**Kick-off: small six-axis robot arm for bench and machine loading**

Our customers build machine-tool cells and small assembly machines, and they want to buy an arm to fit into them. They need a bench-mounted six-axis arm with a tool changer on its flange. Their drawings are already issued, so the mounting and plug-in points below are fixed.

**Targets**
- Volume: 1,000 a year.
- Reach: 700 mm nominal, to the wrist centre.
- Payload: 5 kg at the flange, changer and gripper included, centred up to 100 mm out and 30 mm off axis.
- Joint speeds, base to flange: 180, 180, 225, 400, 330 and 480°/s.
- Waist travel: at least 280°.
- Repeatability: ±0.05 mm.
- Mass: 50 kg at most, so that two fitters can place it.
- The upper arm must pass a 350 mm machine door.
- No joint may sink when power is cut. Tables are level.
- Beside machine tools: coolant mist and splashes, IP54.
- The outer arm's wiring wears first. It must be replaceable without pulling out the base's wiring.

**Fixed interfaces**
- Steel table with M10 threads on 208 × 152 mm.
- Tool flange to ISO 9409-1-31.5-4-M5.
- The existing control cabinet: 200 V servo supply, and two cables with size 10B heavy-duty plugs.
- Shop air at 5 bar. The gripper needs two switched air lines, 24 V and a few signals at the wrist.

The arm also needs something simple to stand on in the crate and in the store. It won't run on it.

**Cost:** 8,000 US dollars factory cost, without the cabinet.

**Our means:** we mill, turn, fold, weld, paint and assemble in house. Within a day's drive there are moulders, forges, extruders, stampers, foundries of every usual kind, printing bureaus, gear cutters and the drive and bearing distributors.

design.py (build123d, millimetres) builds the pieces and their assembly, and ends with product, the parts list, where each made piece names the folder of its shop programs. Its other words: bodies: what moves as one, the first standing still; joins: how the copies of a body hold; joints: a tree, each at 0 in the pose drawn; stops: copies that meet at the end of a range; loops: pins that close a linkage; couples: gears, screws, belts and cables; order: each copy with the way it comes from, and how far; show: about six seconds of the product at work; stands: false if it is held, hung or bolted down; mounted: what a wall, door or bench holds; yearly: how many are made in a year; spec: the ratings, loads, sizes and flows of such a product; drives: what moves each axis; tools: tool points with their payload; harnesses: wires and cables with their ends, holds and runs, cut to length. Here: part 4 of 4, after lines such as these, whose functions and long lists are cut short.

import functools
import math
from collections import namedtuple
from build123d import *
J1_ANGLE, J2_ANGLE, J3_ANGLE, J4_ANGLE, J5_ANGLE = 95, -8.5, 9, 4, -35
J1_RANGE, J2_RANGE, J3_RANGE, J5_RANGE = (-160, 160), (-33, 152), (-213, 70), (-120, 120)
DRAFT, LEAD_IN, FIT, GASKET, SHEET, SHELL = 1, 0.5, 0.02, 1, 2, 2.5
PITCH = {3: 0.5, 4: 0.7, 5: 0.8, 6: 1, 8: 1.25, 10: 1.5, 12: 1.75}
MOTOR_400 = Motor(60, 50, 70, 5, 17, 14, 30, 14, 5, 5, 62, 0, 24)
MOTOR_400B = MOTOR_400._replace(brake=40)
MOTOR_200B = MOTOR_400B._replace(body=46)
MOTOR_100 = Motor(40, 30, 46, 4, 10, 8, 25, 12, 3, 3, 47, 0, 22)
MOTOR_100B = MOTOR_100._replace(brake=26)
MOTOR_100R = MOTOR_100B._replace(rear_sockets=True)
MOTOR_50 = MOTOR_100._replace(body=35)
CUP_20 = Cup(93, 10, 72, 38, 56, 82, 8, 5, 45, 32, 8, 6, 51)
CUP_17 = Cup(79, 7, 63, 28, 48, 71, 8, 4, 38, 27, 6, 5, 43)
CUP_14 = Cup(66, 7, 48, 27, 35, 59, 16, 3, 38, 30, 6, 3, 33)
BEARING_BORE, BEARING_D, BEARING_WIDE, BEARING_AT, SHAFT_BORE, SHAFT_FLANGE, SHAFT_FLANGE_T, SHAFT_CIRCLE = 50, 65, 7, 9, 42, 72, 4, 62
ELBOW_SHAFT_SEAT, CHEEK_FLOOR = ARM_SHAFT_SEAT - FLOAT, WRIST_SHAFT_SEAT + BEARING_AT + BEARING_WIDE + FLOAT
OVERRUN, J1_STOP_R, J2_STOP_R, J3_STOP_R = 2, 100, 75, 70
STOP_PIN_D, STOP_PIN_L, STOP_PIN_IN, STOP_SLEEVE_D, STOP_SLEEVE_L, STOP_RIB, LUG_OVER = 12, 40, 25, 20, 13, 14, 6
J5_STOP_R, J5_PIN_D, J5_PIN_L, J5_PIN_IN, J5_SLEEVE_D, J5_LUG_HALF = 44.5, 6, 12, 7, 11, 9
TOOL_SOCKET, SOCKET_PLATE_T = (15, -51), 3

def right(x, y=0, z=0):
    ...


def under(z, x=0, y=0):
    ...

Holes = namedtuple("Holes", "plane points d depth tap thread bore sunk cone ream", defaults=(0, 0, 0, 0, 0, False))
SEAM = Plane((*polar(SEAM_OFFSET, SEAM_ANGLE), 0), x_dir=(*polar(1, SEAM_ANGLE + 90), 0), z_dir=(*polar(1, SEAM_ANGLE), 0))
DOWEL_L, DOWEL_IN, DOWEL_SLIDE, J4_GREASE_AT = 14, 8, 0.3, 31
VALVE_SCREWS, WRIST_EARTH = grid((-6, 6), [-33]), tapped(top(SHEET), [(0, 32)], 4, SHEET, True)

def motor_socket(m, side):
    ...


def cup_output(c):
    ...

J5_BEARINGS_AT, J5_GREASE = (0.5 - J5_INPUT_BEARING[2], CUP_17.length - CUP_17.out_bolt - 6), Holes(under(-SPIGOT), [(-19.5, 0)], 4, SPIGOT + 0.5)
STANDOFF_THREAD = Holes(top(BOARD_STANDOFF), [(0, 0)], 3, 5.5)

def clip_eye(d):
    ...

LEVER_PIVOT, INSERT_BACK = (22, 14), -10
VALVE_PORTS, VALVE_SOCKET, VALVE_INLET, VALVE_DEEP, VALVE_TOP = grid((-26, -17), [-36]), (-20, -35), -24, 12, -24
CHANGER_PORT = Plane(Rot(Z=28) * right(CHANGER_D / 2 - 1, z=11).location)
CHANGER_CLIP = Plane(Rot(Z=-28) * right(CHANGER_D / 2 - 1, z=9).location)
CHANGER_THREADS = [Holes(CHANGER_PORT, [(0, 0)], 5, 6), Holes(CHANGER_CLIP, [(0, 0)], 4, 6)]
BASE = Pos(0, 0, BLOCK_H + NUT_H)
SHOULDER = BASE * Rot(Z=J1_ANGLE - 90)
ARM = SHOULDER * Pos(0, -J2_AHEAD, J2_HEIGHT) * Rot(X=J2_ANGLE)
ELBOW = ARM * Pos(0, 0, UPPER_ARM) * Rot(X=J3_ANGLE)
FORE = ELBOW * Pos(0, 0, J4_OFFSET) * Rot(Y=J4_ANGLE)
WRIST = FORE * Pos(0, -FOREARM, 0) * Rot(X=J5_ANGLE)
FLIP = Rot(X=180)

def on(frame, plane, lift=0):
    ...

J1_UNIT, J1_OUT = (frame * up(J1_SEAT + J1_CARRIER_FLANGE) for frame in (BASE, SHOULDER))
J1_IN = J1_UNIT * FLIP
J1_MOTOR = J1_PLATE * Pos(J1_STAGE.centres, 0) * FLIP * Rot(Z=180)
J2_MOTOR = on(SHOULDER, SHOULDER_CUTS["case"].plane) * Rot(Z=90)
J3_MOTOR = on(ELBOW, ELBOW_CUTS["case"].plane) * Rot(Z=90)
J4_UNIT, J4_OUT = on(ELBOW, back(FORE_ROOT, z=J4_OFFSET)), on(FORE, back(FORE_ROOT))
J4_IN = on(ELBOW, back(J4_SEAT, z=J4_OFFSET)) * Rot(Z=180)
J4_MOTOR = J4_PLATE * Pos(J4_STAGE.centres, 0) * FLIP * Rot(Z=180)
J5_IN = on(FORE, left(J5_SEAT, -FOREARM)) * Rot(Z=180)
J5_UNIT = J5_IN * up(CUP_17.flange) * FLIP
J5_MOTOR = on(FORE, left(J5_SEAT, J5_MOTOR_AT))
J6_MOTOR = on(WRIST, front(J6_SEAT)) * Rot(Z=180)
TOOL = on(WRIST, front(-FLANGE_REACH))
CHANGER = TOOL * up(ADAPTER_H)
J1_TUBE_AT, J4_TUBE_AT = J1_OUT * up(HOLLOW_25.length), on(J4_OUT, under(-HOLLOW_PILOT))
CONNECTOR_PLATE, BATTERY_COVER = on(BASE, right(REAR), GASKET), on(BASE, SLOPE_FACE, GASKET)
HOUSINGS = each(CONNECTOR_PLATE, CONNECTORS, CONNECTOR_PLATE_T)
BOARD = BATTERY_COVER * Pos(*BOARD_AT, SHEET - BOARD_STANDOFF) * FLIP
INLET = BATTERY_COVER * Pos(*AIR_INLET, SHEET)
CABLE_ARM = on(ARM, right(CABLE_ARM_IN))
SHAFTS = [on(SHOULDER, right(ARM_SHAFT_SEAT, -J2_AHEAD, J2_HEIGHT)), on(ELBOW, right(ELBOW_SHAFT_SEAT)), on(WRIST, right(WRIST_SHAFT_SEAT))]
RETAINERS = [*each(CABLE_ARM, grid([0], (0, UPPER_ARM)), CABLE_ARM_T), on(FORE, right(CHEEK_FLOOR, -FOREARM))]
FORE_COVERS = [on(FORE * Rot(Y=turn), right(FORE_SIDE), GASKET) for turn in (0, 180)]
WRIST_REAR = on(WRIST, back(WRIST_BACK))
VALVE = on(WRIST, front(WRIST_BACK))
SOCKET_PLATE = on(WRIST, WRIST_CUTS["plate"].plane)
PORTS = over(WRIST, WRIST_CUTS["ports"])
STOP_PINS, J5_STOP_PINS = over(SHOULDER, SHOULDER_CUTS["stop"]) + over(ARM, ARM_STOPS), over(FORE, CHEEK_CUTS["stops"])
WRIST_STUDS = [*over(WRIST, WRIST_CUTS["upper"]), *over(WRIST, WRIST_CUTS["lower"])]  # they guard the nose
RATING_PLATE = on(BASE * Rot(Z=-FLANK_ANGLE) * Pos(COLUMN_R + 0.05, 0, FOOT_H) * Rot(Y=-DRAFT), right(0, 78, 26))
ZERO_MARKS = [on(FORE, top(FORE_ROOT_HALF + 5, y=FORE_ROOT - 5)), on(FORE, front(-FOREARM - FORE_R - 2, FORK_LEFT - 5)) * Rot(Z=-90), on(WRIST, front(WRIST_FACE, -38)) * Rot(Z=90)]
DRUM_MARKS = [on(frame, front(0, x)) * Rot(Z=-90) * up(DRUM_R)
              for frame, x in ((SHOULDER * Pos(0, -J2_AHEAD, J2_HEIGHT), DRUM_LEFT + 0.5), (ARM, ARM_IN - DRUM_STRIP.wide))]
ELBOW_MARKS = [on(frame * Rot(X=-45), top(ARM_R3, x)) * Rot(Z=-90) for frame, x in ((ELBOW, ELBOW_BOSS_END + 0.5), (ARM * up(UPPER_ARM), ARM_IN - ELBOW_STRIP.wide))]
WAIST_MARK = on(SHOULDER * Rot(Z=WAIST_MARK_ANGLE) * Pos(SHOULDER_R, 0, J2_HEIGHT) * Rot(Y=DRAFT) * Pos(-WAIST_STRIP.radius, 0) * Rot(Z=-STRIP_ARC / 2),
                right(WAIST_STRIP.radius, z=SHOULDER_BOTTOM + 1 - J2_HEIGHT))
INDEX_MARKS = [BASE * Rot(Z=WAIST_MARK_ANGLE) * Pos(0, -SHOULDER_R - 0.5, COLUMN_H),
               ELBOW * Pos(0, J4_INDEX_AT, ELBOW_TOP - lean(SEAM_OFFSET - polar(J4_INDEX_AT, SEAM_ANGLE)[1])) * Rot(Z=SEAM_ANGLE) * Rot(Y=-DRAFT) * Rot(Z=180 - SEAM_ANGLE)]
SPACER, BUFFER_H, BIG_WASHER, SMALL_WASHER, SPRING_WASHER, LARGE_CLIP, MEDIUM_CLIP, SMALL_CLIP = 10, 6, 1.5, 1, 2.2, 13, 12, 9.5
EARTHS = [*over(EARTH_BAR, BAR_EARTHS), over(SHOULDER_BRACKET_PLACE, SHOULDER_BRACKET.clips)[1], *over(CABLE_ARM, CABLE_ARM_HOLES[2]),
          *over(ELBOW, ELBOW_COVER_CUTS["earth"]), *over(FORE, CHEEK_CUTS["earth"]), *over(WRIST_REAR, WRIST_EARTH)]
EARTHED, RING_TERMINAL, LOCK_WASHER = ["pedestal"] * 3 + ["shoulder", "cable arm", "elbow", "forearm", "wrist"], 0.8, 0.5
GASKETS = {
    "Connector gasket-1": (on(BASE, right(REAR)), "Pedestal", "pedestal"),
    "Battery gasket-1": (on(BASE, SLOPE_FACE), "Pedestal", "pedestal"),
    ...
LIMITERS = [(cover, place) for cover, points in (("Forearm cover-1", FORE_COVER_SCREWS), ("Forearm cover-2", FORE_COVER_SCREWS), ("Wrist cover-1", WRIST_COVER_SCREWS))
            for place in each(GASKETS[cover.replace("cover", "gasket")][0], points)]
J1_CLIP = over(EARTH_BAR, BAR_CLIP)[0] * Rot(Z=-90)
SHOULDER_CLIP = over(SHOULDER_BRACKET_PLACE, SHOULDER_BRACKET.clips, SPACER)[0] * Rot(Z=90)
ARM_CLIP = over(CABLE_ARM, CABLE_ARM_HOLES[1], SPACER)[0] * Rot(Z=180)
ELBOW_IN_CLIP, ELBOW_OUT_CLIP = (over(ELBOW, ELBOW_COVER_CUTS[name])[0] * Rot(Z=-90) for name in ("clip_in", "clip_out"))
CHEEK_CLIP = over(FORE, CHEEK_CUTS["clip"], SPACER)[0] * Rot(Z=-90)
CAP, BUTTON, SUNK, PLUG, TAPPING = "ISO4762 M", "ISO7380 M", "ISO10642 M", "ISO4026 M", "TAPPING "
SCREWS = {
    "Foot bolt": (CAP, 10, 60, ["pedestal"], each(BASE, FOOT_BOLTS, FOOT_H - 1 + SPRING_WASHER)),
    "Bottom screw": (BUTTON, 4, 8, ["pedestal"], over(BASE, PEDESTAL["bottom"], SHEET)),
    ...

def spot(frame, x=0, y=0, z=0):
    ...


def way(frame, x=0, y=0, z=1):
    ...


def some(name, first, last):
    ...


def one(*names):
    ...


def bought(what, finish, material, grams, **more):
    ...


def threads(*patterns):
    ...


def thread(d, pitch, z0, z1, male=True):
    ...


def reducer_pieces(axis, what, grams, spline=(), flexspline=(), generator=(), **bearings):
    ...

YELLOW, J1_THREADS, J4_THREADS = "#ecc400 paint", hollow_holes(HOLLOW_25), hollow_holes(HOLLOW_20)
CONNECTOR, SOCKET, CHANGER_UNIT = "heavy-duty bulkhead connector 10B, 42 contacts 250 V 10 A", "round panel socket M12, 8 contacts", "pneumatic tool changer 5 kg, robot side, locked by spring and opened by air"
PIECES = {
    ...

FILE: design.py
    **reducer_pieces("J3", "size 20, 100:1", (660, 170, 25, 135), [], [cup_output(CUP_20)]),
    **reducer_pieces("J4", "size 20, hollow shaft in two shielded ball bearings 6806, no rubbing input seals, 50:1", (533, 473, 45, 281), [J4_THREADS["body"]], [J4_THREADS["tube"]], [J4_THREADS["shaft"]], input=24),
    **reducer_pieces("J5", "size 17, input shaft in two sealed ball bearings, 80:1", (420, 140, 17, 103), [J5_GREASE], [cup_output(CUP_17)],
                     [Holes(under(CUP_17.flange - MOTOR_100.reach), [(0, 0)], 3, 12)], input=5, pilot=4),
    **reducer_pieces("J6", "size 14, 50:1", (245, 82, 5, 48), [], [cup_output(CUP_14)]),
    **{f"{axis} belt": bought(f"toothed belt HTD {length}-5M-9", "black rubber", "rubber", round(length / 28)) for axis, length in (("J1", 300), ("J4", 200), ("J5", 360))},
    **{name: {"bought": f"{standard}{d}x{length}", "finish": "blackened steel" if standard == CAP and name not in ("Mount screw", "Socket plate screw", "Seam screw", "Forearm cover screw") else "steel"} for name, (standard, d, length, _, _) in SCREWS.items()},
    "Foot bolt": bought("socket head screw M10x60, threaded to the head", "blackened steel", "steel", 45, threads=thread(10, PITCH[10], -2, -60)),
    "Large key": bought("parallel key DIN 6885 B 5x5x10", "steel", "steel", 2),
    "Small key": bought("parallel key DIN 6885 B 3x3x8", "steel", "steel", 0.6),
    "Large shaft washer": bought("washer 5.3x20x1.5", "zinc steel", "steel", 3.4),
    "Small shaft washer": bought("washer 3.2x12x1", "zinc steel", "steel", 0.8),
    "Motor shaft seal": bought("shaft seal NBR 17x28x6", "black rubber", "rubber NBR", 4),
    "J6 shaft seal": bought("shaft seal NBR 10x18x4", "black rubber", "rubber NBR", 1.5),
    "J1 lip seal": bought("shaft seal NBR 125x140x7", "black rubber", "rubber NBR", 30),
    "J4 lip seal": bought("shaft seal NBR 90x100x6", "black rubber", "rubber NBR", 16),
    "Reducer O-ring": {"bought": "ORING 56x1.5"},
    "J6 O-ring": {"bought": "ORING 35x1.5"},
    "Bearing inner ring": bought("ball bearing 6810-2RS C3 50x65x7", "steel", "steel", 24),
    "Bearing outer ring": bought("ball bearing 6810-2RS C3 50x65x7", "steel", "steel", 28),
    "Circlip": bought("circlip DIN 471 50x2", "blackened steel", "spring steel", 10, flexible=True),
    "Dowel": {"bought": f"ISO2338 4x{DOWEL_L}"},
    "Changer dowel": {"bought": "ISO2338 4x8"},
    "Tool dowel": {"bought": "ISO2338 5x10"},
    "Foot nut": {"bought": "ISO4032 M10"},
    "Foot washer": {"bought": "ISO7089 M10"},
    "Foot spring washer": bought("spring washer DIN 127 B 10", "blackened steel", "spring steel", 2.5),  # drawn flat
    "M3 limiter": bought("flanged compression limiter, knurled, 3.2x4.5x4", "zinc steel", "brass", 0.4),
    "Shaft liner": bought("flanged polyamide cable bushing 39x42x26", "black plastic", "PA6", 6),
    "Earth lock washer": bought("serrated lock washer DIN 6798 A 4.3", "zinc steel", "spring steel", 0.15),  # drawn flat
    "Top spacer": bought("spacer 4.3x6x10", "zinc steel", "steel", 1),
    "Standoff": bought("blind self-clinching standoff M3x8, painted with its cover", YELLOW, "steel", 0.6, threads=threads(STANDOFF_THREAD)),
    "Connector housing": bought(CONNECTOR, "#6c7074 paint", "aluminium", 80),
    "Connector insert": bought(CONNECTOR, "#55585a plastic", "PC", 70),
    "Connector lever": bought(CONNECTOR, "zinc steel", "steel", 20),
    "Air inlet": bought("bulkhead push-in fitting M12, 6 mm to 4 mm hose", "#25282e plastic", "brass", 26, threads=thread(12, 1, 0, -10)),
    "Inlet nut": bought("bulkhead nut M12x1", "brass", "brass", 3, threads=thread(12, 1, 0, 5, False)),
    "Air elbow": bought("push-in elbow fitting M5", "#1c2a4c plastic", "brass", 3, threads=thread(5, 0.8, 0, -7)),
    "Valve": bought("5/2 double solenoid valve 24 V 0.35 W", "light grey plastic", "aluminium", 35, threads=threads(Holes(under(0), [(u, -v) for u, v in VALVE_SCREWS], 3, 8))),
    "Tool socket": bought(SOCKET, "chrome", "brass", 9, threads=thread(12, 1, 0, -10)),
    "Tool socket insert": bought(SOCKET, "black plastic", "PA6", 3),
    "Tie mount": bought("cable tie saddle mount M4", "#e8e2c8 plastic", "PA6", 1),
    "Stop pin": bought(f"hardened dowel pin with draw thread ISO 8735 {STOP_PIN_D}x{STOP_PIN_L}", "blackened steel", "steel", 33),
    "Stop sleeve": bought(f"urethane buffer sleeve 95 Shore A {STOP_PIN_D}x{STOP_SLEEVE_D}x{STOP_SLEEVE_L}", "black rubber", "TPU", 3),
    "J5 stop pin": bought(f"hardened dowel pin ISO 8734 {J5_PIN_D}x{J5_PIN_L}", "steel", "steel", 2.6),
    "J5 stop sleeve": bought(f"urethane buffer sleeve 95 Shore A {J5_PIN_D}x{J5_SLEEVE_D}x{J5_PIN_L - J5_PIN_IN}", "black rubber", "TPU", 0.4),
    "Buffer": bought("polyamide sleeve 4.2x9x6", "black plastic", "PA6", 0.4),
    **{f"{size} clip": bought(f"cable P-clip {d} mm", "black plastic", "PA6", d / 10) for size, d in (("Large", LARGE_CLIP), ("Medium", MEDIUM_CLIP), ("Small", SMALL_CLIP))},
    "Spacer": bought("spacer 4.3x8x10", "aluminium", "aluminium", 1),
    "Tool changer": bought(CHANGER_UNIT, "#8a7a68 paint", "stainless steel", 240, threads=threads(*CHANGER_THREADS)),
    "Changer contacts": bought(CHANGER_UNIT, "#3a3c48 plastic", "PBT", 3),
    "Changer fitting": bought("push-in fitting M5 for 4 mm hose", "#2f4f80 plastic", "brass", 3, threads=thread(5, 0.8, 0, -4)),
}


BRAKED = ("J2", "J3", "J4", "J5")
INPUT_BEARINGS = {"J1": some("J1 input bearing", 1, 2), "J4": some("J4 input bearing", 1, 2), "J5": one("J5 input bearing", "J5 pilot bearing")}


def motor(axis, rotor=False):
    parts = ["motor case", "stator", "encoder", "motor bearing-1", "motor bearing-2"] + ["brake"] * (axis in BRAKED) + ["rotor"] * rotor
    return one(*(f"{axis} {part}" for part in parts))


def reducer(axis):
    return one(*(f"{axis} {part}" for part in ("circular spline", "flexspline", "crossed rollers", "wave generator"))) + INPUT_BEARINGS.get(axis, [])


BODIES = {
    "pedestal": one("Pedestal"),
    "shoulder": motor("J2") + one("Shoulder", "J1 circular spline", "J1 cable tube", "Shoulder bracket", "Top cover", "Side cover", "J2 adapter", "J2 circular spline",
                                  "J2 crossed rollers", "Motor shaft seal", "Reducer O-ring", "Drum end", "Hollow shaft", "Bearing inner ring", "Circlip", "Drum mark",
                                  "Large clip-2", "Spacer-1", "Shaft liner-1", "Stop pin-1", "Stop sleeve-1", "Waist mark", "J1 input bearing-2"),
    "upper arm": one("Upper arm", "J2 flexspline", "J3 flexspline", "Hub cap-1", "Hub cap-2", *some("Stop pin", 2, 3), *some("Stop sleeve", 2, 3), "Drum mark-2", "Elbow mark-2"),
    "cable arm": one("Cable arm", "Arm cover", "Bearing outer ring-1", "Bearing outer ring-2", "Retainer-1", "Retainer-2", "Medium clip-1", "Spacer-2"),
    "elbow": motor("J3") + motor("J4") + one("Elbow housing", "Elbow cover", "Elbow hatch", "J3 adapter", "J3 circular spline", "J3 crossed rollers", "Motor shaft seal-2", "Reducer O-ring-2",
                                             "Hollow shaft-2", "Bearing inner ring-2", "Circlip-2", "J4 circular spline", "J4 carrier", "J4 motor plate", "J4 belt", "J4 lip seal",
                                             "J4 input bearing-2", "Shaft liner-2", "Elbow mark-1", "Index mark-2", "Medium clip-2", "Small clip-1", "Dowel-1", "Dowel-2", "Top spacer"),
    "forearm": motor("J5") + one("Forearm", "Cheek", "J4 flexspline", "J4 crossed rollers", "J4 cable tube", "J5 circular spline", "J5 crossed rollers", "J5 motor plate", "J5 belt",
                                 "Forearm cover-1", "Forearm cover-2", "Bearing outer ring-3", "Retainer-3", "Zero mark-1", "Zero mark-2",
                                 "Small clip-2", "Spacer-3", "Dowel-3", "Dowel-4", "J4 input bearing-1", "J5 input bearing", *some("J5 stop pin", 1, 2), *some("J5 stop sleeve", 1, 2)),
    "wrist": motor("J6") + one("Wrist body", "J5 flexspline", "Wrist cover", "Valve plate", "Valve", "Socket plate", "Tool socket", "Tool socket insert", "J6 adapter",
                               "J6 circular spline", "J6 crossed rollers", "J6 shaft seal", "J6 O-ring", "Wrist ring", "Hollow shaft-3", "Bearing inner ring-3", "Circlip-3",
                               "Shaft liner-3", "J5 pilot bearing", "Zero mark-3", "Air elbow-1", "Air elbow-2", "Buffer-1", "Buffer-2", *some("Tie mount", 1, 3)),
    "flange": one("Tool flange", "J6 flexspline", "Tool dowel", "Tool adapter", "Tool changer", "Changer contacts", "Changer fitting", "Changer dowel", "Large clip-3"),
    "J1 input": one("J1 wave generator", "J1 pulley"),
    "J1 motor": one("J1 rotor", "J1 motor pulley", "Large key-1", "Large shaft washer-1"),
    "J2 motor": one("J2 rotor", "J2 wave generator", "Large key-2", "Large shaft washer-2"),
    "J3 motor": one("J3 rotor", "J3 wave generator", "Large key-3", "Large shaft washer-3"),
    "J4 input": one("J4 wave generator", "J4 pulley"),
    "J4 motor": one("J4 rotor", "J4 motor pulley", "Small key-1", "Small shaft washer-1"),
    "J5 motor": one("J5 rotor", "Wrist pulley-1", "Small key-2", "Small shaft washer-2"),
    "J5 input": one("J5 wave generator", "Wrist pulley-2", "Small key-3", "Small shaft washer-3"),
    "J6 motor": one("J6 rotor", "J6 wave generator", "Small key-4", "Small shaft washer-4"),
}
for gasket_name, (*_, link) in GASKETS.items():
    BODIES[link].append(gasket_name)
for number, (cover_name, _) in enumerate(LIMITERS):
    BODIES[cover_name.split()[0].lower()].append(f"M3 limiter-{number + 1}")
for number, link in enumerate(EARTHED):
    BODIES[link].append(f"Earth lock washer-{number + 1}")
for screw_name, (*_, carriers, screw_places) in SCREWS.items():
    for number in range(len(screw_places)):
        BODIES[carriers[number * len(carriers) // len(screw_places)]].append(f"{screw_name}-{number + 1}")


def hinge(name, fixed, moves, frame, limits=None, drawn=0):
    joint = {"name": name, "type": "hinge", "on": fixed, "moves": moves, "at": spot(frame), "axis": way(frame)}
    return {**joint, "range": [limit - drawn for limit in limits]} if limits else joint


JOINTS = [
    hinge("J1", "pedestal", "shoulder", J1_UNIT, J1_RANGE, J1_ANGLE),
    hinge("J2", "shoulder", "upper arm", on(ARM, right(0)), J2_RANGE, J2_ANGLE),
    hinge("J3", "upper arm", "elbow", on(ELBOW, right(0)), J3_RANGE, J3_ANGLE),
    hinge("J4", "elbow", "forearm", J4_UNIT, (-190, 190), J4_ANGLE),
    hinge("J5", "forearm", "wrist", on(WRIST, right(0)), J5_RANGE, J5_ANGLE),
    hinge("J6", "wrist", "flange", TOOL, (-360, 360)),
    hinge("J2 support", "shoulder", "cable arm", SHAFTS[0]),
    *(hinge(name, fixed, name, frame) for name, fixed, frame in (
        ("J1 input", "pedestal", J1_UNIT), ("J1 motor", "pedestal", J1_MOTOR), ("J2 motor", "shoulder", J2_MOTOR * FLIP), ("J3 motor", "elbow", J3_MOTOR),
        ("J4 input", "elbow", J4_UNIT), ("J4 motor", "elbow", J4_MOTOR * FLIP), ("J5 input", "forearm", J5_UNIT), ("J5 motor", "forearm", J5_MOTOR * FLIP), ("J6 motor", "wrist", J6_MOTOR))),
]
STOPS = [{"joint": axis, "at": limit + side * OVERRUN - drawn, "between": one(sleeve, lug)} for axis, limits, drawn, sleeves, lug in (
    ("J1", J1_RANGE, J1_ANGLE, ["Stop sleeve-1"] * 2, "Stop block"), ("J2", J2_RANGE, J2_ANGLE, ["Stop sleeve-2"] * 2, "Shoulder"),
    ("J3", J3_RANGE, J3_ANGLE, ["Stop sleeve-3"] * 2, "Elbow housing"), ("J5", J5_RANGE, J5_ANGLE, some("J5 stop sleeve", 1, 2), "Wrist body"))
    for limit, side, sleeve in zip(limits, (-1, 1), sleeves)]
COUPLES = [
    *({"follows": follows, "drive": axis, "ratio": ratio, "between": one(f"{axis} wave generator", f"{axis} {output}"), "unit": True} for axis, follows, ratio, output in (
        ("J1", "J1 input", 81, "circular spline"), ("J2", "J2 motor", -120, "flexspline"), ("J3", "J3 motor", -100, "flexspline"),
        ("J4", "J4 input", -50, "flexspline"), ("J5", "J5 input", -80, "flexspline"), ("J6", "J6 motor", -50, "flexspline"))),
    *({"follows": f"{axis} motor", "drive": f"{axis} input", "between": one(small, large), "belt": f"{axis} belt-1"} for axis, small, large in (
        ("J1", "J1 motor pulley", "J1 pulley"), ("J4", "J4 motor pulley", "J4 pulley"), ("J5", "Wrist pulley-1", "Wrist pulley-2"))),
]
# No rating is above what the motor gives through its gearing at 75%, or what the reducer bears.
# J1's crossed rollers bear 258 N m of tilt in service and over 1000 at rest: full reach gives 135, working moves 210, an emergency stop 300.
DRIVES = [{"joint": axis, "by": one(f"{axis} stator", f"{axis} rotor"), "rated": rated, "peak": peak, "speed": speed, "brake": axis in BRAKED}
          for axis, rated, peak, speed in (("J1", 82, 178, 180), ("J2", 110, 217, 180), ("J3", 48, 107, 225), ("J4", 14, 43, 400), ("J5", 17, 43, 330), ("J6", 5.4, 16, 480))]


# ==== Order of assembly: each piece comes in along the z of a frame
def put(frame, travel, *names, **more):
    return {"put": [name if name[0] == "@" else one(name)[0] for name in names], "from": way(frame), "travel": travel, **more}


def stack(frame, travel, *names):
    return [put(frame, travel, name) for name in names]


def tighten(name, first=1, last=None, travel=None):
    *_, length, _, places = SCREWS[name]
    return put(places[first - 1], travel or length + 10, *some(name, first, last or len(places)))


def group(name, *steps):
    return {"group": name, "steps": list(steps)}


def centre_bolt(frame, size, k):
    return stack(frame, 50, f"{size} shaft washer-{k}", f"{size} centre bolt-{k}")


def belt_motor(axis, frame, pulley, size, k):
    return group(f"{axis} motor set", put(frame, 10, *motor(axis, True)), put(on(frame, right(0)), 30, f"{size} key-{k}"), put(frame, 40, f"{axis} motor plate"),
                 tighten(f"{axis} motor screw", travel=120), put(frame, 30, pulley), *centre_bolt(frame, size, k))


def inline_drive(axis, frame, seal, o_ring, size, k):
    return [group(f"{axis} sealed adapter", put(frame, 10, f"{axis} adapter"), put(frame * FLIP, 20, seal), put(frame, 10, o_ring)),
            group(f"{axis} drive", put(frame, 10, *motor(axis, True)), put(frame, 40, f"@{axis} sealed adapter"), tighten(f"{axis} motor screw", travel=140),
                  put(on(frame, right(0)), 60, f"{size} key-{k}"), put(frame, 40, *reducer(axis)), *centre_bolt(frame, size, k))]


def clip(frame, *names):
    return stack(frame, 30, *names)


def earth(k):
    return stack(EARTHS[k - 1], 20, f"Earth lock washer-{k}", f"Earth screw-{k}")


def stop_pin(k):
    return stack(STOP_PINS[k - 1], 40, f"Stop pin-{k}", f"Stop sleeve-{k}")


def close(name, cover, travel):
    """A gasket, and the cover over it."""
    return stack(GASKETS[name][0], travel, name, cover)


def close_bushed(cover, travel):
    """An ABS cover gets its limiters on the bench."""
    name = cover.replace("cover", "gasket")
    face, limiters = GASKETS[name][0], [f"M3 limiter-{k + 1}" for k, (owner, _) in enumerate(LIMITERS) if owner == cover]
    return [group(f"{cover} with limiters", put(face, 10, cover), put(face, 40, *limiters)), *close(name, f"@{cover} with limiters", travel)]


def support_bearing(k):
    frame = RETAINERS[k - 1]
    return [put(frame, 30, f"Bearing inner ring-{k}", f"Bearing outer ring-{k}"), *stack(frame, 30, f"Circlip-{k}", f"Retainer-{k}"), tighten("Retainer screw", 4 * k - 3, 4 * k),
            put(frame, 40, f"Shaft liner-{k}")]


def hollow_shaft(k):
    return [put(SHAFTS[k - 1], 30, f"Hollow shaft-{k}"), tighten("Shaft screw", 4 * k - 3, 4 * k)]


ELBOW_SEAM = on(ELBOW, SEAM)
# Belts go on slack and are tensioned by their motor plates; J1's is held open, and its tension read, through the battery window beside its motor pulley.
# Each harness is threaded after its support bearings are in. Its clip and earth screws are then tightened, with every axis at mid-travel
ORDER = [
    {"put": ["Pedestal-1"]},
    put(BASE, 100, "J1 carrier"), put(BASE, 70, *reducer("J1")), tighten("J1 case screw", travel=70),
    put(J1_IN, 230, "J1 pulley"), tighten("J1 pulley screw", travel=230), put(J1_IN, 230, "J1 belt"),
    belt_motor("J1", J1_MOTOR, "J1 motor pulley", "Large", 1), put(J1_IN, 230, "@J1 motor set"), tighten("J1 plate screw", travel=200),
    put(J1_IN, 50, "Earth bar"), tighten("Bar screw", travel=50), *clip(J1_CLIP, "Large clip-1", "Short clip screw-1"), *earth(1), *earth(2), *earth(3), tighten("Grease plug", 1, 1),
    put(BASE, 20, "J1 lip seal"), put(BASE, 100, "J1 cable tube"), tighten("Tube screw", 1, 2), put(BASE, 30, "Stop block"), tighten("Stop screw"), tighten("Service plug", 1, 1),
    group("shoulder", put(BASE, 10, "Shoulder"), *stop_pin(1)), put(BASE, 60, "@shoulder"), tighten("J1 output screw", travel=170),
    {"put": ["Shoulder bracket-1"], "path": [way(SHOULDER, z=10), way(SHOULDER, 20, 0, 0), way(SHOULDER, z=150)]}, tighten("Shoulder bracket screw", travel=170),
    *clip(SHOULDER_CLIP, "Spacer-1", "Large clip-2", "Clip screw-1"), *earth(4),
    *inline_drive("J2", J2_MOTOR, "Motor shaft seal-1", "Reducer O-ring-1", "Large", 2), put(J2_MOTOR, 160, "@J2 drive"), tighten("J2 case screw"),
    put(SHAFTS[0], 20, "Drum end"), tighten("Drum end screw"), *hollow_shaft(1),
    group("arm", put(ARM, 10, "Upper arm"), *stop_pin(2), *stop_pin(3), tighten("Grease plug", 2, 3)), put(J2_MOTOR, 60, "@arm"), tighten("J2 output screw", travel=40),
    *inline_drive("J3", J3_MOTOR, "Motor shaft seal-2", "Reducer O-ring-2", "Large", 3),
    *inline_drive("J6", J6_MOTOR, "J6 shaft seal", "J6 O-ring", "Small", 4),
    belt_motor("J4", J4_MOTOR, "J4 motor pulley", "Small", 1), belt_motor("J5", J5_MOTOR, "Wrist pulley-1", "Small", 2),
    group("fork", put(FORE, 10, "Forearm"), put(FORE_COVERS[0], 20, "Dowel-3", "Dowel-4"),
          group("J4 reducer", put(J4_OUT, 10, *reducer("J4")), put(J4_TUBE_AT, 90, "J4 cable tube"), tighten("Tube screw", 3, 4)),
          put(J4_OUT, 30, "@J4 reducer"), tighten("J4 output screw"), put(J5_IN, 50, *reducer("J5")), tighten("J5 case screw"), tighten("J5 grease screw"), put(on(J5_IN, right(0)), 20, "Small key-3")),
    group("elbow", put(ELBOW, 10, "Elbow housing"), put(ELBOW_SEAM, 20, "Dowel-1", "Dowel-2"), put(J4_UNIT * FLIP, 20, "J4 lip seal"), put(J3_MOTOR, 150, "@J3 drive"), tighten("J3 case screw"),
          tighten("Service plug", 2, 2), tighten("Grease plug", 4, 4), put(ELBOW, 20, "Top spacer"), tighten("Elbow top screw")),
    put(SHAFTS[1], 60, "@elbow"), tighten("J3 output screw", travel=40), put(J2_MOTOR, 20, "Hub cap-1", "Hub cap-2"), tighten("Hub cap screw"),
    put(J4_UNIT * FLIP, 90, "@fork"), put(J4_IN, 160, "J4 carrier"), tighten("J4 case screw", travel=160), put(J4_IN, 160, "J4 pulley"), tighten("J4 pulley screw", travel=160),
    *stack(J4_IN, 160, "J4 belt", "@J4 motor set"), tighten("J4 plate screw", travel=130),
    *close("Elbow gasket-1", "Elbow cover", 140), tighten("Seam screw", travel=100), *hollow_shaft(2),
    *({"put": [name], "path": [way(J4_IN, z=1), way(ELBOW, 20, 0, 20), way(J4_IN, z=70)]} for name in ("Medium clip-2", "Small clip-1")), tighten("Post screw", travel=70), *earth(6),
    put(SHAFTS[2], 110, "Wrist body"), tighten("J5 output screw", travel=100),
    group("flange", put(TOOL, 10, "Tool flange"), put(TOOL, 20, "Tool dowel")),
    put(J6_MOTOR, 90, "@J6 drive"), put(TOOL, 40, "Wrist ring"), tighten("Ring screw"), put(TOOL, 20, "@flange"), tighten("Flange screw"), tighten("Grease plug", 5, 5), *hollow_shaft(3),
    put(J5_MOTOR, 130, "@J5 motor set"), tighten("J5 plate screw"), *stack(J5_IN, 30, "J5 belt", "Wrist pulley-2"), *centre_bolt(J5_IN, "Small", 3),
    *stack(WRIST_STUDS[0], 20, "Buffer-1", "Buffer screw-1"), put(TOOL, 50, "Socket plate"), tighten("Socket plate screw"), *stack(WRIST_STUDS[1], 40, "Buffer-2", "Buffer screw-2"),
    put(TOOL, 50, "Tool socket", "Tool socket insert"), *stack(TOOL, 50, "Air elbow-2", "Air elbow-1"), tighten("Port plug"),
    group("cheek", put(FORE, 10, "Cheek"), *(put(J5_STOP_PINS[0], 20, *some(name, 1, 2)) for name in ("J5 stop pin", "J5 stop sleeve"))),
    put(SHAFTS[2], 40, "@cheek"), tighten("Cheek screw"), *support_bearing(3), *clip(CHEEK_CLIP, "Spacer-3", "Small clip-2", "Clip screw-3"), *earth(7),
    group("valve", put(VALVE, 10, "Valve plate"), put(VALVE, 20, "Valve"), tighten("Valve screw", 1, 2), *earth(8)), put(WRIST_REAR, 25, "@valve"), tighten("Valve screw", 3, 4),
    put(CABLE_ARM, 40, "Cable arm"), *support_bearing(1), *support_bearing(2), *clip(ARM_CLIP, "Spacer-2", "Medium clip-1", "Clip screw-2"), *earth(5),
    group("connector panel", put(CONNECTOR_PLATE, 10, "Connector plate"),
          *(put(CONNECTOR_PLATE, 40, f"Connector housing-{k}", f"Connector insert-{k}", *some("Connector lever", 2 * k - 1, 2 * k)) for k in (1, 2)), tighten("Connector screw")),
    *close("Connector gasket-1", "@connector panel", 40), tighten("Panel screw"),
    group("battery panel", put(BATTERY_COVER, 10, "Battery cover"), put(BATTERY_COVER, 20, *some("Standoff", 1, 4)), put(INLET, 30, "Air inlet"), put(BOARD, 30, "Inlet nut"),
          put(BOARD, 30, "Battery board"), tighten("Board screw")),
    *close("Battery gasket-1", "@battery panel", 50), tighten("Battery cover screw"), put(J1_IN, 20, "Bottom cover"), tighten("Bottom screw"),
    *close("Top gasket-1", "Top cover", 15), tighten("Top cover screw"),
    *close("Side gasket-1", "Side cover", 10), tighten("Side cover screw"), *close("Hatch gasket-1", "Elbow hatch", 10), tighten("Hatch screw"),
    put(CABLE_ARM, 50, "Arm cover"), tighten("Arm cover screw"),
    *close_bushed("Wrist cover-1", 10), {"put": some("Wrist cover screw", 1, 4), "path": [way(WRIST_REAR, z=43), way(FORE, z=-110)]},  # driven straight, with J5 turned aside
    *(step for k in (1, 2) for step in (*close_bushed(f"Forearm cover-{k}", 40), tighten("Forearm cover screw", 7 * k - 6, 7 * k))),
    put(RATING_PLATE, 20, "Rating plate"), put(WAIST_MARK, 3, "Waist mark"), {"put": ["Index mark-1"], "path": [way(BASE, z=0.5), way(INDEX_MARKS[0], 0, -30, 0)]}, put(ELBOW, 20, "Index mark-2"),
    *(put(f, 20, f"{name} mark-{k + 1}") for name, marks in (("Zero", ZERO_MARKS), ("Drum", DRUM_MARKS), ("Elbow", ELBOW_MARKS)) for k, f in enumerate(marks)),
    *({"put": [f"{name}-{k}", f"{name}-{k + 2}"], "path": [[0, 0, lift], [0, side, 0]]} for name, lift in (("Foot spring washer", 10), ("Foot bolt", 70)) for k, side in ((1, -60), (2, 60))),
    put(J1_IN, 60, *some("Foot nut", 1, 4)), put(J1_IN, 60, "Timber block"), put(J1_IN, 30, *some("Foot washer", 1, 4)), put(J1_IN, 30, *some("Foot nut", 5, 8)),
    put(TOOL, 40, *some("Tie mount", 1, 3)), tighten("Mount screw"), put(TOOL, 20, "Tool adapter"), tighten("Adapter screw", travel=50),
    put(TOOL, 20, "Changer dowel"), put(TOOL, 20, "Tool changer", "Changer contacts"), tighten("Changer screw"), put(on(CHANGER, CHANGER_PORT), 20, "Changer fitting"),
    *clip(on(CHANGER, CHANGER_CLIP), "Large clip-3", "Short clip screw-2"),
]

# ==== Wiring
# Rails, all from the cabinet, which fuses each of them and whose stop circuit cuts the first two:
#   motor phases, 200 V: 2.5 A (J1, J2), 1.6 A (J3), 0.9 A (J4, J5), 0.6 A (J6), three times that at peak; one amplifier an axis, by the power connector
#   brakes of J2 to J5, 24 V 0.3 A each, from the brake relay, by the power connector
#   encoders, 5 V 0.1 A each, with a serial pair and a screen each, by the signal connector; 3.6 V backup, out and back, from the battery board
#   tool socket and valve, 24 V 0.5 A, with three inputs and three outputs, by the signal connector
# Protective earth goes from each connector's first-make frame contact, which also bonds its housing and the plate, to the earth bar, and from there
# by a bonding lead from link to link, whose two ends share each ring terminal's barrel. Each motor has an earth core beside its phases as well.
# Through J1 and J4 the wires lie loose and greased in acetal tubes, so that each twists by itself; at J2, J3 and J5 they run in braid, through polyamide liners.
# The wiring parts in the elbow, behind the hatch, so that the forearm and the J4 belt come off it.
AMPS = {"J1": 2.5, "J2": 2.5, "J3": 1.6, "J4": 0.9, "J5": 0.9, "J6": 0.6}

MOTORS = dict(zip(AMPS, zip((J1_MOTOR, J2_MOTOR, J3_MOTOR, J4_MOTOR, J5_MOTOR, J6_MOTOR), (MOTOR_400, MOTOR_400B, MOTOR_200B, MOTOR_100B, MOTOR_100R, MOTOR_50))))
PHASES = (("U", "red"), ("V", "white"), ("W", "black"), ("PE", "green-yellow"))
TOOL_WIRES = (("+24V", "brown", 0.5), ("GND", "blue", 0.5), ("IN1", "white", 0.01), ("IN2", "grey", 0.01), ("IN3", "pink", 0.01), ("OUT3", "violet", 0.2))
COIL_WIRES = (("OUT1", "orange", 0.02), ("OUT2", "yellow", 0.02), ("GND", "blue", 0.02))
BACKUP_WIRES = (("VBAT", "orange", 0.001), ("0V", "black", 0.001))
SUPPLY_WIRES = (("+5V", "red", 0.1), ("0V", "black", 0.1))


def motor_ends(*axes):
    return {axis + end: {"on": f"{axis} encoder-1", "by": f"Micro-Fit {plug}", "at": spot(mouth), "out": way(mouth), "row": way(mouth, 0, 1, 0), "keyed": "axis label and lead length"}
            for axis in axes for frame, m in [MOTORS[axis]] for end, side, plug in (("M", -1, "2x3" if m.brake else "2x2"), ("E", 1, "2x4")) for mouth in [on(frame, motor_socket(m, side))]}


def earth_ends(first, outs):
    return {f"{name} earth": {"on": f"Earth screw-{k + 1}", "by": "ring M4", "at": spot(EARTHS[k]), "out": way(EARTHS[k], *out, 0), "row": way(EARTHS[k])}
            for k, (name, out) in enumerate(outs.items(), first - 1)}


def wires(nets, gauge, start, start_pin, end, end_pin, step=1):
    return [[net, f"{start}.{start_pin + step * k}", f"{end}.{end_pin + k}", f"{gauge} {colour} PTFE flex", amps] for k, (net, colour, amps) in enumerate(nets)]


def phase_wires(axis, *ends):
    nets = [(net, f"{colour} 600 V", 0) if net == "PE" else (f"{axis}_{net}", f"{colour} 600 V", AMPS[axis]) for net, colour in PHASES]
    return wires(nets, "AWG22" if MOTORS[axis][1].frame == 60 else "AWG24", *ends)


def brake_wires(axis, *ends):
    return wires([(f"{axis}_BK{pole}", "yellow", 0.3) for pole in "+-"], "AWG26", *ends)


def bonding(*pins, gauge="AWG20"):
    return [["PE", start, end, f"{gauge} green-yellow PTFE flex", 0] for start, end in zip(pins, pins[1:])]


def encoder_cable(axis, start, start_pin, end, end_pin):
    """Its fine cores are folded double in the crimps."""
    cores = ((f"{axis}_SD+", "blue", 0.01), (f"{axis}_SD-", "white", 0.01), ("SCREEN", "grey", 0))
    return {"kind": "3x0.08 screened twisted-pair robot cable", "d": 3.5, "from": start, "to": end,
            "cores": [[net, str(start_pin + k), str(end_pin + k), colour, amps] for k, (net, colour, amps) in enumerate(cores)]}


def hose(start, end):
    return {"kind": "PU hose 4x2.5", "d": 4, "from": start, "to": end}


def clipped(piece, d, frames):
    return {name: {"by": f"{piece}-{k + 1}", "at": spot(frame * clip_eye(d)), "along": way(frame, 0, 1, 0)} for k, (name, frame) in enumerate(frames.items())}


def elbow_plugs(other, side, **more):
    return {name: {"body": "elbow", "by": plug, "mates": f"{other}.{name}", "at": spot(ELBOW, 28, y, z), "out": way(ELBOW, side, 0, 0), "row": way(ELBOW, 0, 1, 0), **more}
            for name, plug, y, z in (("wrist power", "Micro-Fit 2x6", 58, 42), ("wrist signal", "Micro-Fit 2x12", 54, 29), ("wrist air", "fitting", 66, 17))}


ARM_HARNESS = {
    "name": "Arm", "after": "Earth screw-5",
    "ends": {
        **{name: {"on": f"Connector housing-{k + 1}", "drawn": f"Connector insert-{k + 1}", "by": "heavy-duty 42", "amps": 10, "keyed": "coding pins", "fitted_in_place": True,
                  "at": spot(HOUSINGS[k], z=INSERT_BACK), "out": way(HOUSINGS[k], z=-1)} for k, name in enumerate(("power", "signal"))},
        "battery": {"board": "Battery board-1", "ref": "J1"},
        "inlet": {"on": "Air inlet-1", "by": "fitting", "at": spot(INLET, z=-16), "out": way(INLET, z=-1)},
        **earth_ends(1, {"power": (1, 0), "signal": (1, 0), "base": (1, 0), "shoulder": (-1, 0), "arm": (0, -1), "elbow": (-1, 0)}),
        **motor_ends("J1", "J2", "J3", "J4"), **elbow_plugs("Wrist", -1),
    },
    "holds": {
        "base": {"at": spot(BASE, 85, 0, 28), "along": way(BASE, -1, 0, -0.4)},
        **{name: {"by": "glue", "on": "Pedestal-1", "at": spot(BASE, 115, y, 105), "along": [0, 0, -1]} for name, y in (("far wall", 55.5), ("near wall", -55))},  # ties on bonded bases
        **clipped("Large clip", LARGE_CLIP, {"under J1": J1_CLIP, "over J1": SHOULDER_CLIP}),
        **clipped("Medium clip", MEDIUM_CLIP, {"arm": ARM_CLIP, "elbow in": ELBOW_IN_CLIP}),
    },
    "runs": [
        ["power", 95, "base"], ["signal", 95, "base"], *(["base", length, f"{name} earth"] for name, length in (("power", 51), ("signal", 55), ("base", 40))),
        ["battery", 150, spot(BASE, 125, 30, 160), "far wall", 110, "base"],
        ["inlet", 125, spot(BASE, 100, -45, 155), "near wall", 110, "base"],
        ["base", 42, "under J1"],
        *(["base", 125, spot(BASE, 60, -25, 42), spot(BASE, 66, -56, 72), end] for end in ("J1M", "J1E")),
        ["under J1", 432, *(spot(BASE, z=z) for z in (60, 170, 280, 350)), "over J1"],
        *(["over J1", length, end] for end, length in (("J2M", 100), ("J2E", 90), ("shoulder earth", 70))),
        {"via": ["over J1", 256, spot(SHOULDER, 35, -102, 388), spot(SHOULDER, 68, -138, 356), spot(ARM, 102, 0, 0), spot(ARM, 130, 0, 35), "arm"], "cover": "braid"},
        ["arm", 92, "arm earth"],
        {"via": ["arm", 310, spot(ARM, 119, -8, 165), spot(ARM, 124, -4, 225), spot(ELBOW, 100, 0, 0), spot(ELBOW, 62, 24, -12), spot(ELBOW, 46, 52, -22), "elbow in"], "cover": "braid"},
        *(["elbow in", length, spot(ELBOW, -14, 58, -8), spot(ELBOW, 10, 60, 8), end] for end, length in (("J3M", 110), ("J3E", 145))),
        *(["elbow in", length, spot(ELBOW, -16, 56, -6), spot(ELBOW, 8, 60, 12), end] for end, length in (("J4M", 135), ("J4E", 130))),
        ["elbow in", 70, spot(ELBOW, -2, 65, -8), spot(ELBOW, 16, 72, 2), "elbow earth"],
        *(["elbow in", length, spot(ELBOW, -22, 56, 2), end] for end, length in (("wrist power", 120), ("wrist signal", 110), ("wrist air", 115))),
    ],
    "wires": [
        *(wire for k, axis in enumerate(AMPS) for wire in phase_wires(axis, "power", 4 * k + 1, *((axis + "M", 1) if k < 4 else ("wrist power", 4 * k - 15)))),
        *(wire for k, axis in enumerate(AMPS) for wire in wires(SUPPLY_WIRES, "AWG26", "signal", 5 * k + 1, *((axis + "E", 1) if k < 4 else ("wrist signal", 7 * k - 27)))),
        *(wire for k, axis in enumerate(AMPS) for wire in wires(BACKUP_WIRES, "AWG28", "battery", k + 1, *((axis + "E", 6) if k < 4 else ("wrist signal", 7 * k - 22)), step=6)),
        *(wire for k, axis in enumerate(BRAKED) for wire in brake_wires(axis, "power", 25 + 2 * k, *((axis + "M", 5) if k < 3 else ("wrist power", 11)))),
        *(wire for name in ("power", "signal") for wire in bonding(f"{name}.PE", f"{name} earth.1", gauge="AWG16")),
        *bonding("base earth.1", "shoulder earth.1", "arm earth.1", "elbow earth.1", "wrist power.9"),
        *wires(TOOL_WIRES + COIL_WIRES, "AWG26", "signal", 31, "wrist signal", 15),
    ],
    "cables": [hose("inlet", "wrist air"), *(encoder_cable(axis, "signal", 5 * k + 3, *((axis + "E", 3) if k < 4 else ("wrist signal", 7 * k - 25))) for k, axis in enumerate(AMPS))],
}
# It is threaded from the wrist to the elbow, where its contacts get their housings; J5 is plugged through the cheek's window, J6 through the wrist's rear, before the valve goes in.
WRIST_HARNESS = {
    "name": "Wrist", "after": "Earth screw-7",
    "ends": {
        **motor_ends("J5", "J6"), **earth_ends(7, {"forearm": (1, 0), "wrist": (1, 0)}),
        "tool": {"on": "Tool socket-1", "drawn": "Tool socket insert-1", "by": "M12 8", "fitted_in_place": True, "at": spot(SOCKET_PLATE, z=SOCKET_PLATE_T - 10), "out": way(WRIST_REAR)},
        "coils": {"on": "Valve-1", "by": "JST PH 3", "at": spot(VALVE, *VALVE_SOCKET), "out": way(WRIST_REAR), "row": way(VALVE, 1, 0, 0)},
        "valve": {"on": "Valve-1", "by": "fitting", "at": spot(VALVE, VALVE_INLET, VALVE_TOP + 4, VALVE_DEEP / 2), "out": way(WRIST)},
        **elbow_plugs("Arm", 1, fitted_in_place=True),
    },
    "holds": {
        **clipped("Small clip", SMALL_CLIP, {"elbow out": ELBOW_OUT_CLIP, "cheek": CHEEK_CLIP}),
        "cheek floor": {"by": "glue", "on": "Cheek-1", "at": spot(FORE, CHEEK_FLOOR + 3.5, -198, -37), "along": way(FORE, 0, 1, 0)},  # a tie on a bonded base
        "wrist": {"tie": "Valve plate-1", "at": spot(WRIST_REAR, z=SHEET + 4.5), "along": way(WRIST, -1, 0, 0), "after": "@valve"},
    },
    "runs": [
        *([end, length, spot(ELBOW, 66, 76, 4), "elbow out"] for end, length in (("wrist power", 150), ("wrist signal", 135), ("wrist air", 135))),
        ["elbow out", 430, spot(ELBOW, -38, 80, 10), spot(ELBOW, -20, 80, 58), *(spot(FORE, 0, y, 0) for y in (45, -20, -98)), spot(FORE, 36, -126, 0), spot(FORE, 74, -152, 0), "cheek"],
        ["cheek", 82, spot(FORE, 70, -218, -18), "cheek floor"],
        *(["cheek floor", length, spot(FORE, 76, -172, -24), end] for end, length in (("J5M", 85), ("J5E", 72))),
        ["cheek", 60, "forearm earth"],
        {"via": ["cheek", 241, spot(FORE, 77, -262, 10), spot(WRIST, 55, -6, 0), spot(WRIST, 28, 22, 0), spot(WRIST, 25, 50, 0), "wrist"], "cover": "braid"},
        ["wrist", 135, spot(WRIST, -27, 36, -6), spot(WRIST, -27, 20, -32), spot(WRIST, -16, 19, -52), "J6M"],
        ["wrist", 175, spot(WRIST, -27, 32, -4), spot(WRIST, -27, -6, -18), spot(WRIST, -14, -14, -42), spot(WRIST, -7, 4, -56), "J6E"],
        ["wrist", 44, "wrist earth"],
        ["wrist", 40, "valve"], ["wrist", 60, spot(WRIST, -20, 66, -18), "coils"], ["wrist", 130, spot(WRIST, -27, 30, -12), spot(WRIST, -8, 8, -36), "tool"],
    ],
    "wires": [
        *(wire for k, axis in enumerate(("J5", "J6")) for wire in phase_wires(axis, "wrist power", 4 * k + 1, axis + "M", 1)
          + wires(SUPPLY_WIRES, "AWG26", "wrist signal", 7 * k + 1, axis + "E", 1) + wires(BACKUP_WIRES, "AWG28", "wrist signal", 7 * k + 6, axis + "E", 6)),
        *brake_wires("J5", "wrist power", 11, "J5M", 5), *bonding("wrist power.9", "forearm earth.1", "wrist earth.1"),
        *wires(TOOL_WIRES, "AWG26", "wrist signal", 15, "tool", 1), *wires(COIL_WIRES, "AWG26", "wrist signal", 21, "coils", 1),
    ],
    "cables": [hose("wrist air", "valve"), *(encoder_cable(axis, "wrist signal", 7 * k + 3, axis + "E", 3) for k, axis in enumerate(("J5", "J6")))],
}
# Each tool hose lies in one full turn under the J6 motor, which pays out while the valve is held off to be plugged.
TOOL_AIR_LOOPS = [[(-26, 0, -30), (-10, -16, -28), (6, -2, -32), (-12, 12, -42)], [(-17, 5, -42), (0, -10, -42), (13, 8, -50), (-9, 23, -55)]]
HARNESSES = [
    ARM_HARNESS, WRIST_HARNESS,
    *({"name": f"Tool air {k + 1}", "after": "Socket plate-1", "runs": [["valve", 150, *(spot(WRIST, *point) for point in TOOL_AIR_LOOPS[k]), "port"]], "cables": [hose("valve", "port")],
       "ends": {"valve": {"on": "Valve-1", "by": "fitting", "at": spot(VALVE, *VALVE_PORTS[k], VALVE_DEEP + 4), "out": way(VALVE)},
                "port": {"on": f"Air elbow-{k + 1}", "by": "fitting", "at": spot(PORTS[k], z=-13), "out": way(WRIST_REAR)}}} for k in range(2)),
]

product = {
    "name": "Six-axis bench robot arm",
    "yearly": 1000,
    "pieces": PIECES,
    "bodies": BODIES,
    "joins": [[*one(a, b), how] for how, pairs in {
        "press": [("J1 lip seal", "Pedestal"), ("J4 lip seal", "Elbow housing"), ("Motor shaft seal-1", "J2 adapter"), ("Motor shaft seal-2", "J3 adapter"), ("J6 shaft seal", "J6 adapter"),
                  ("Dowel-1", "Elbow housing"), ("Dowel-2", "Elbow housing"), ("Dowel-3", "Forearm"), ("Dowel-4", "Forearm"), ("Changer dowel", "Tool adapter"),
                  *zip(some("Stop pin", 1, 3), ("Shoulder", "Upper arm", "Upper arm")), *zip(some("Stop sleeve", 1, 3), some("Stop pin", 1, 3)),
                  *((pin, "Cheek") for pin in some("J5 stop pin", 1, 2)), *zip(some("J5 stop sleeve", 1, 2), some("J5 stop pin", 1, 2)),
                  *zip(some("Shaft liner", 1, 3), some("Hollow shaft", 1, 3)), *((f"M3 limiter-{k + 1}", cover) for k, (cover, _) in enumerate(LIMITERS)),
                  ("Tool dowel", "Tool flange"),  # a transition fit, shut in by the adapter
                  ("Tool socket insert", "Tool socket"),  # it comes fitted
                  *zip(some("Bearing inner ring", 1, 3), some("Hollow shaft", 1, 3)), *((name, "Battery cover") for name in some("Standoff", 1, 4))],  # the standoffs are clinched
        "glue": [("Rating plate", "Pedestal"), ("Drum mark-1", "Shoulder"), ("Drum mark-2", "Upper arm"), ("Zero mark-1", "Forearm"), ("Zero mark-2", "Forearm"), ("Zero mark-3", "Wrist body"),
                 ("Elbow mark-1", "Elbow housing"), ("Elbow mark-2", "Upper arm"), ("Waist mark", "Shoulder"), ("Index mark-1", "Pedestal"), ("Index mark-2", "Elbow housing"),
                 *((name, casting) for name, (_, casting, _) in GASKETS.items())],
    }.items() for a, b in pairs],
    "joints": JOINTS,
    "stops": STOPS,
    "loops": [{"between": ["cable arm", "elbow"], "at": spot(SHAFTS[1], z=BEARING_AT + BEARING_WIDE / 2), "axis": way(SHAFTS[1])}],
    "couples": COUPLES,
    "drives": DRIVES,
    "tools": [{"on": "Tool flange-1", "at": spot(TOOL), "payload_kg": 5}],
    "order": ORDER,
    "harnesses": HARNESSES,
    "show": [
        {"move": {"J1": -45, "J2": 40, "J3": -15, "J4": -4, "J5": 100}, "seconds": 1.2},
        {"move": {"J2": 72, "J3": -25, "J5": 78, "J6": 90}, "seconds": 0.8},
        {"move": {"J2": 30, "J3": -25, "J5": 120}, "seconds": 0.8},
        {"move": {"J1": -170, "J2": 45, "J3": -55, "J4": 86, "J5": 80, "J6": -180}, "seconds": 1.6},
        {"move": {"J1": 0, "J2": 0, "J3": 0, "J4": 0, "J5": 0, "J6": 0}, "seconds": 1.8},
    ],
    "stands": False,
    "mounted": ["Timber block-1"],  # the block only lies on the floor; at work the foot is bolted to a steel table in its place
    "spec": {"grams": 42500,
             "mates": [["Tool flange-1", "PCD 31.5"]],
             "flows": [{"of": "air", "bar": 5, "in": spot(INLET, z=28), "out": spot(PORTS[1], 0, -9, 8.5), "bore": 1.5}]},
}
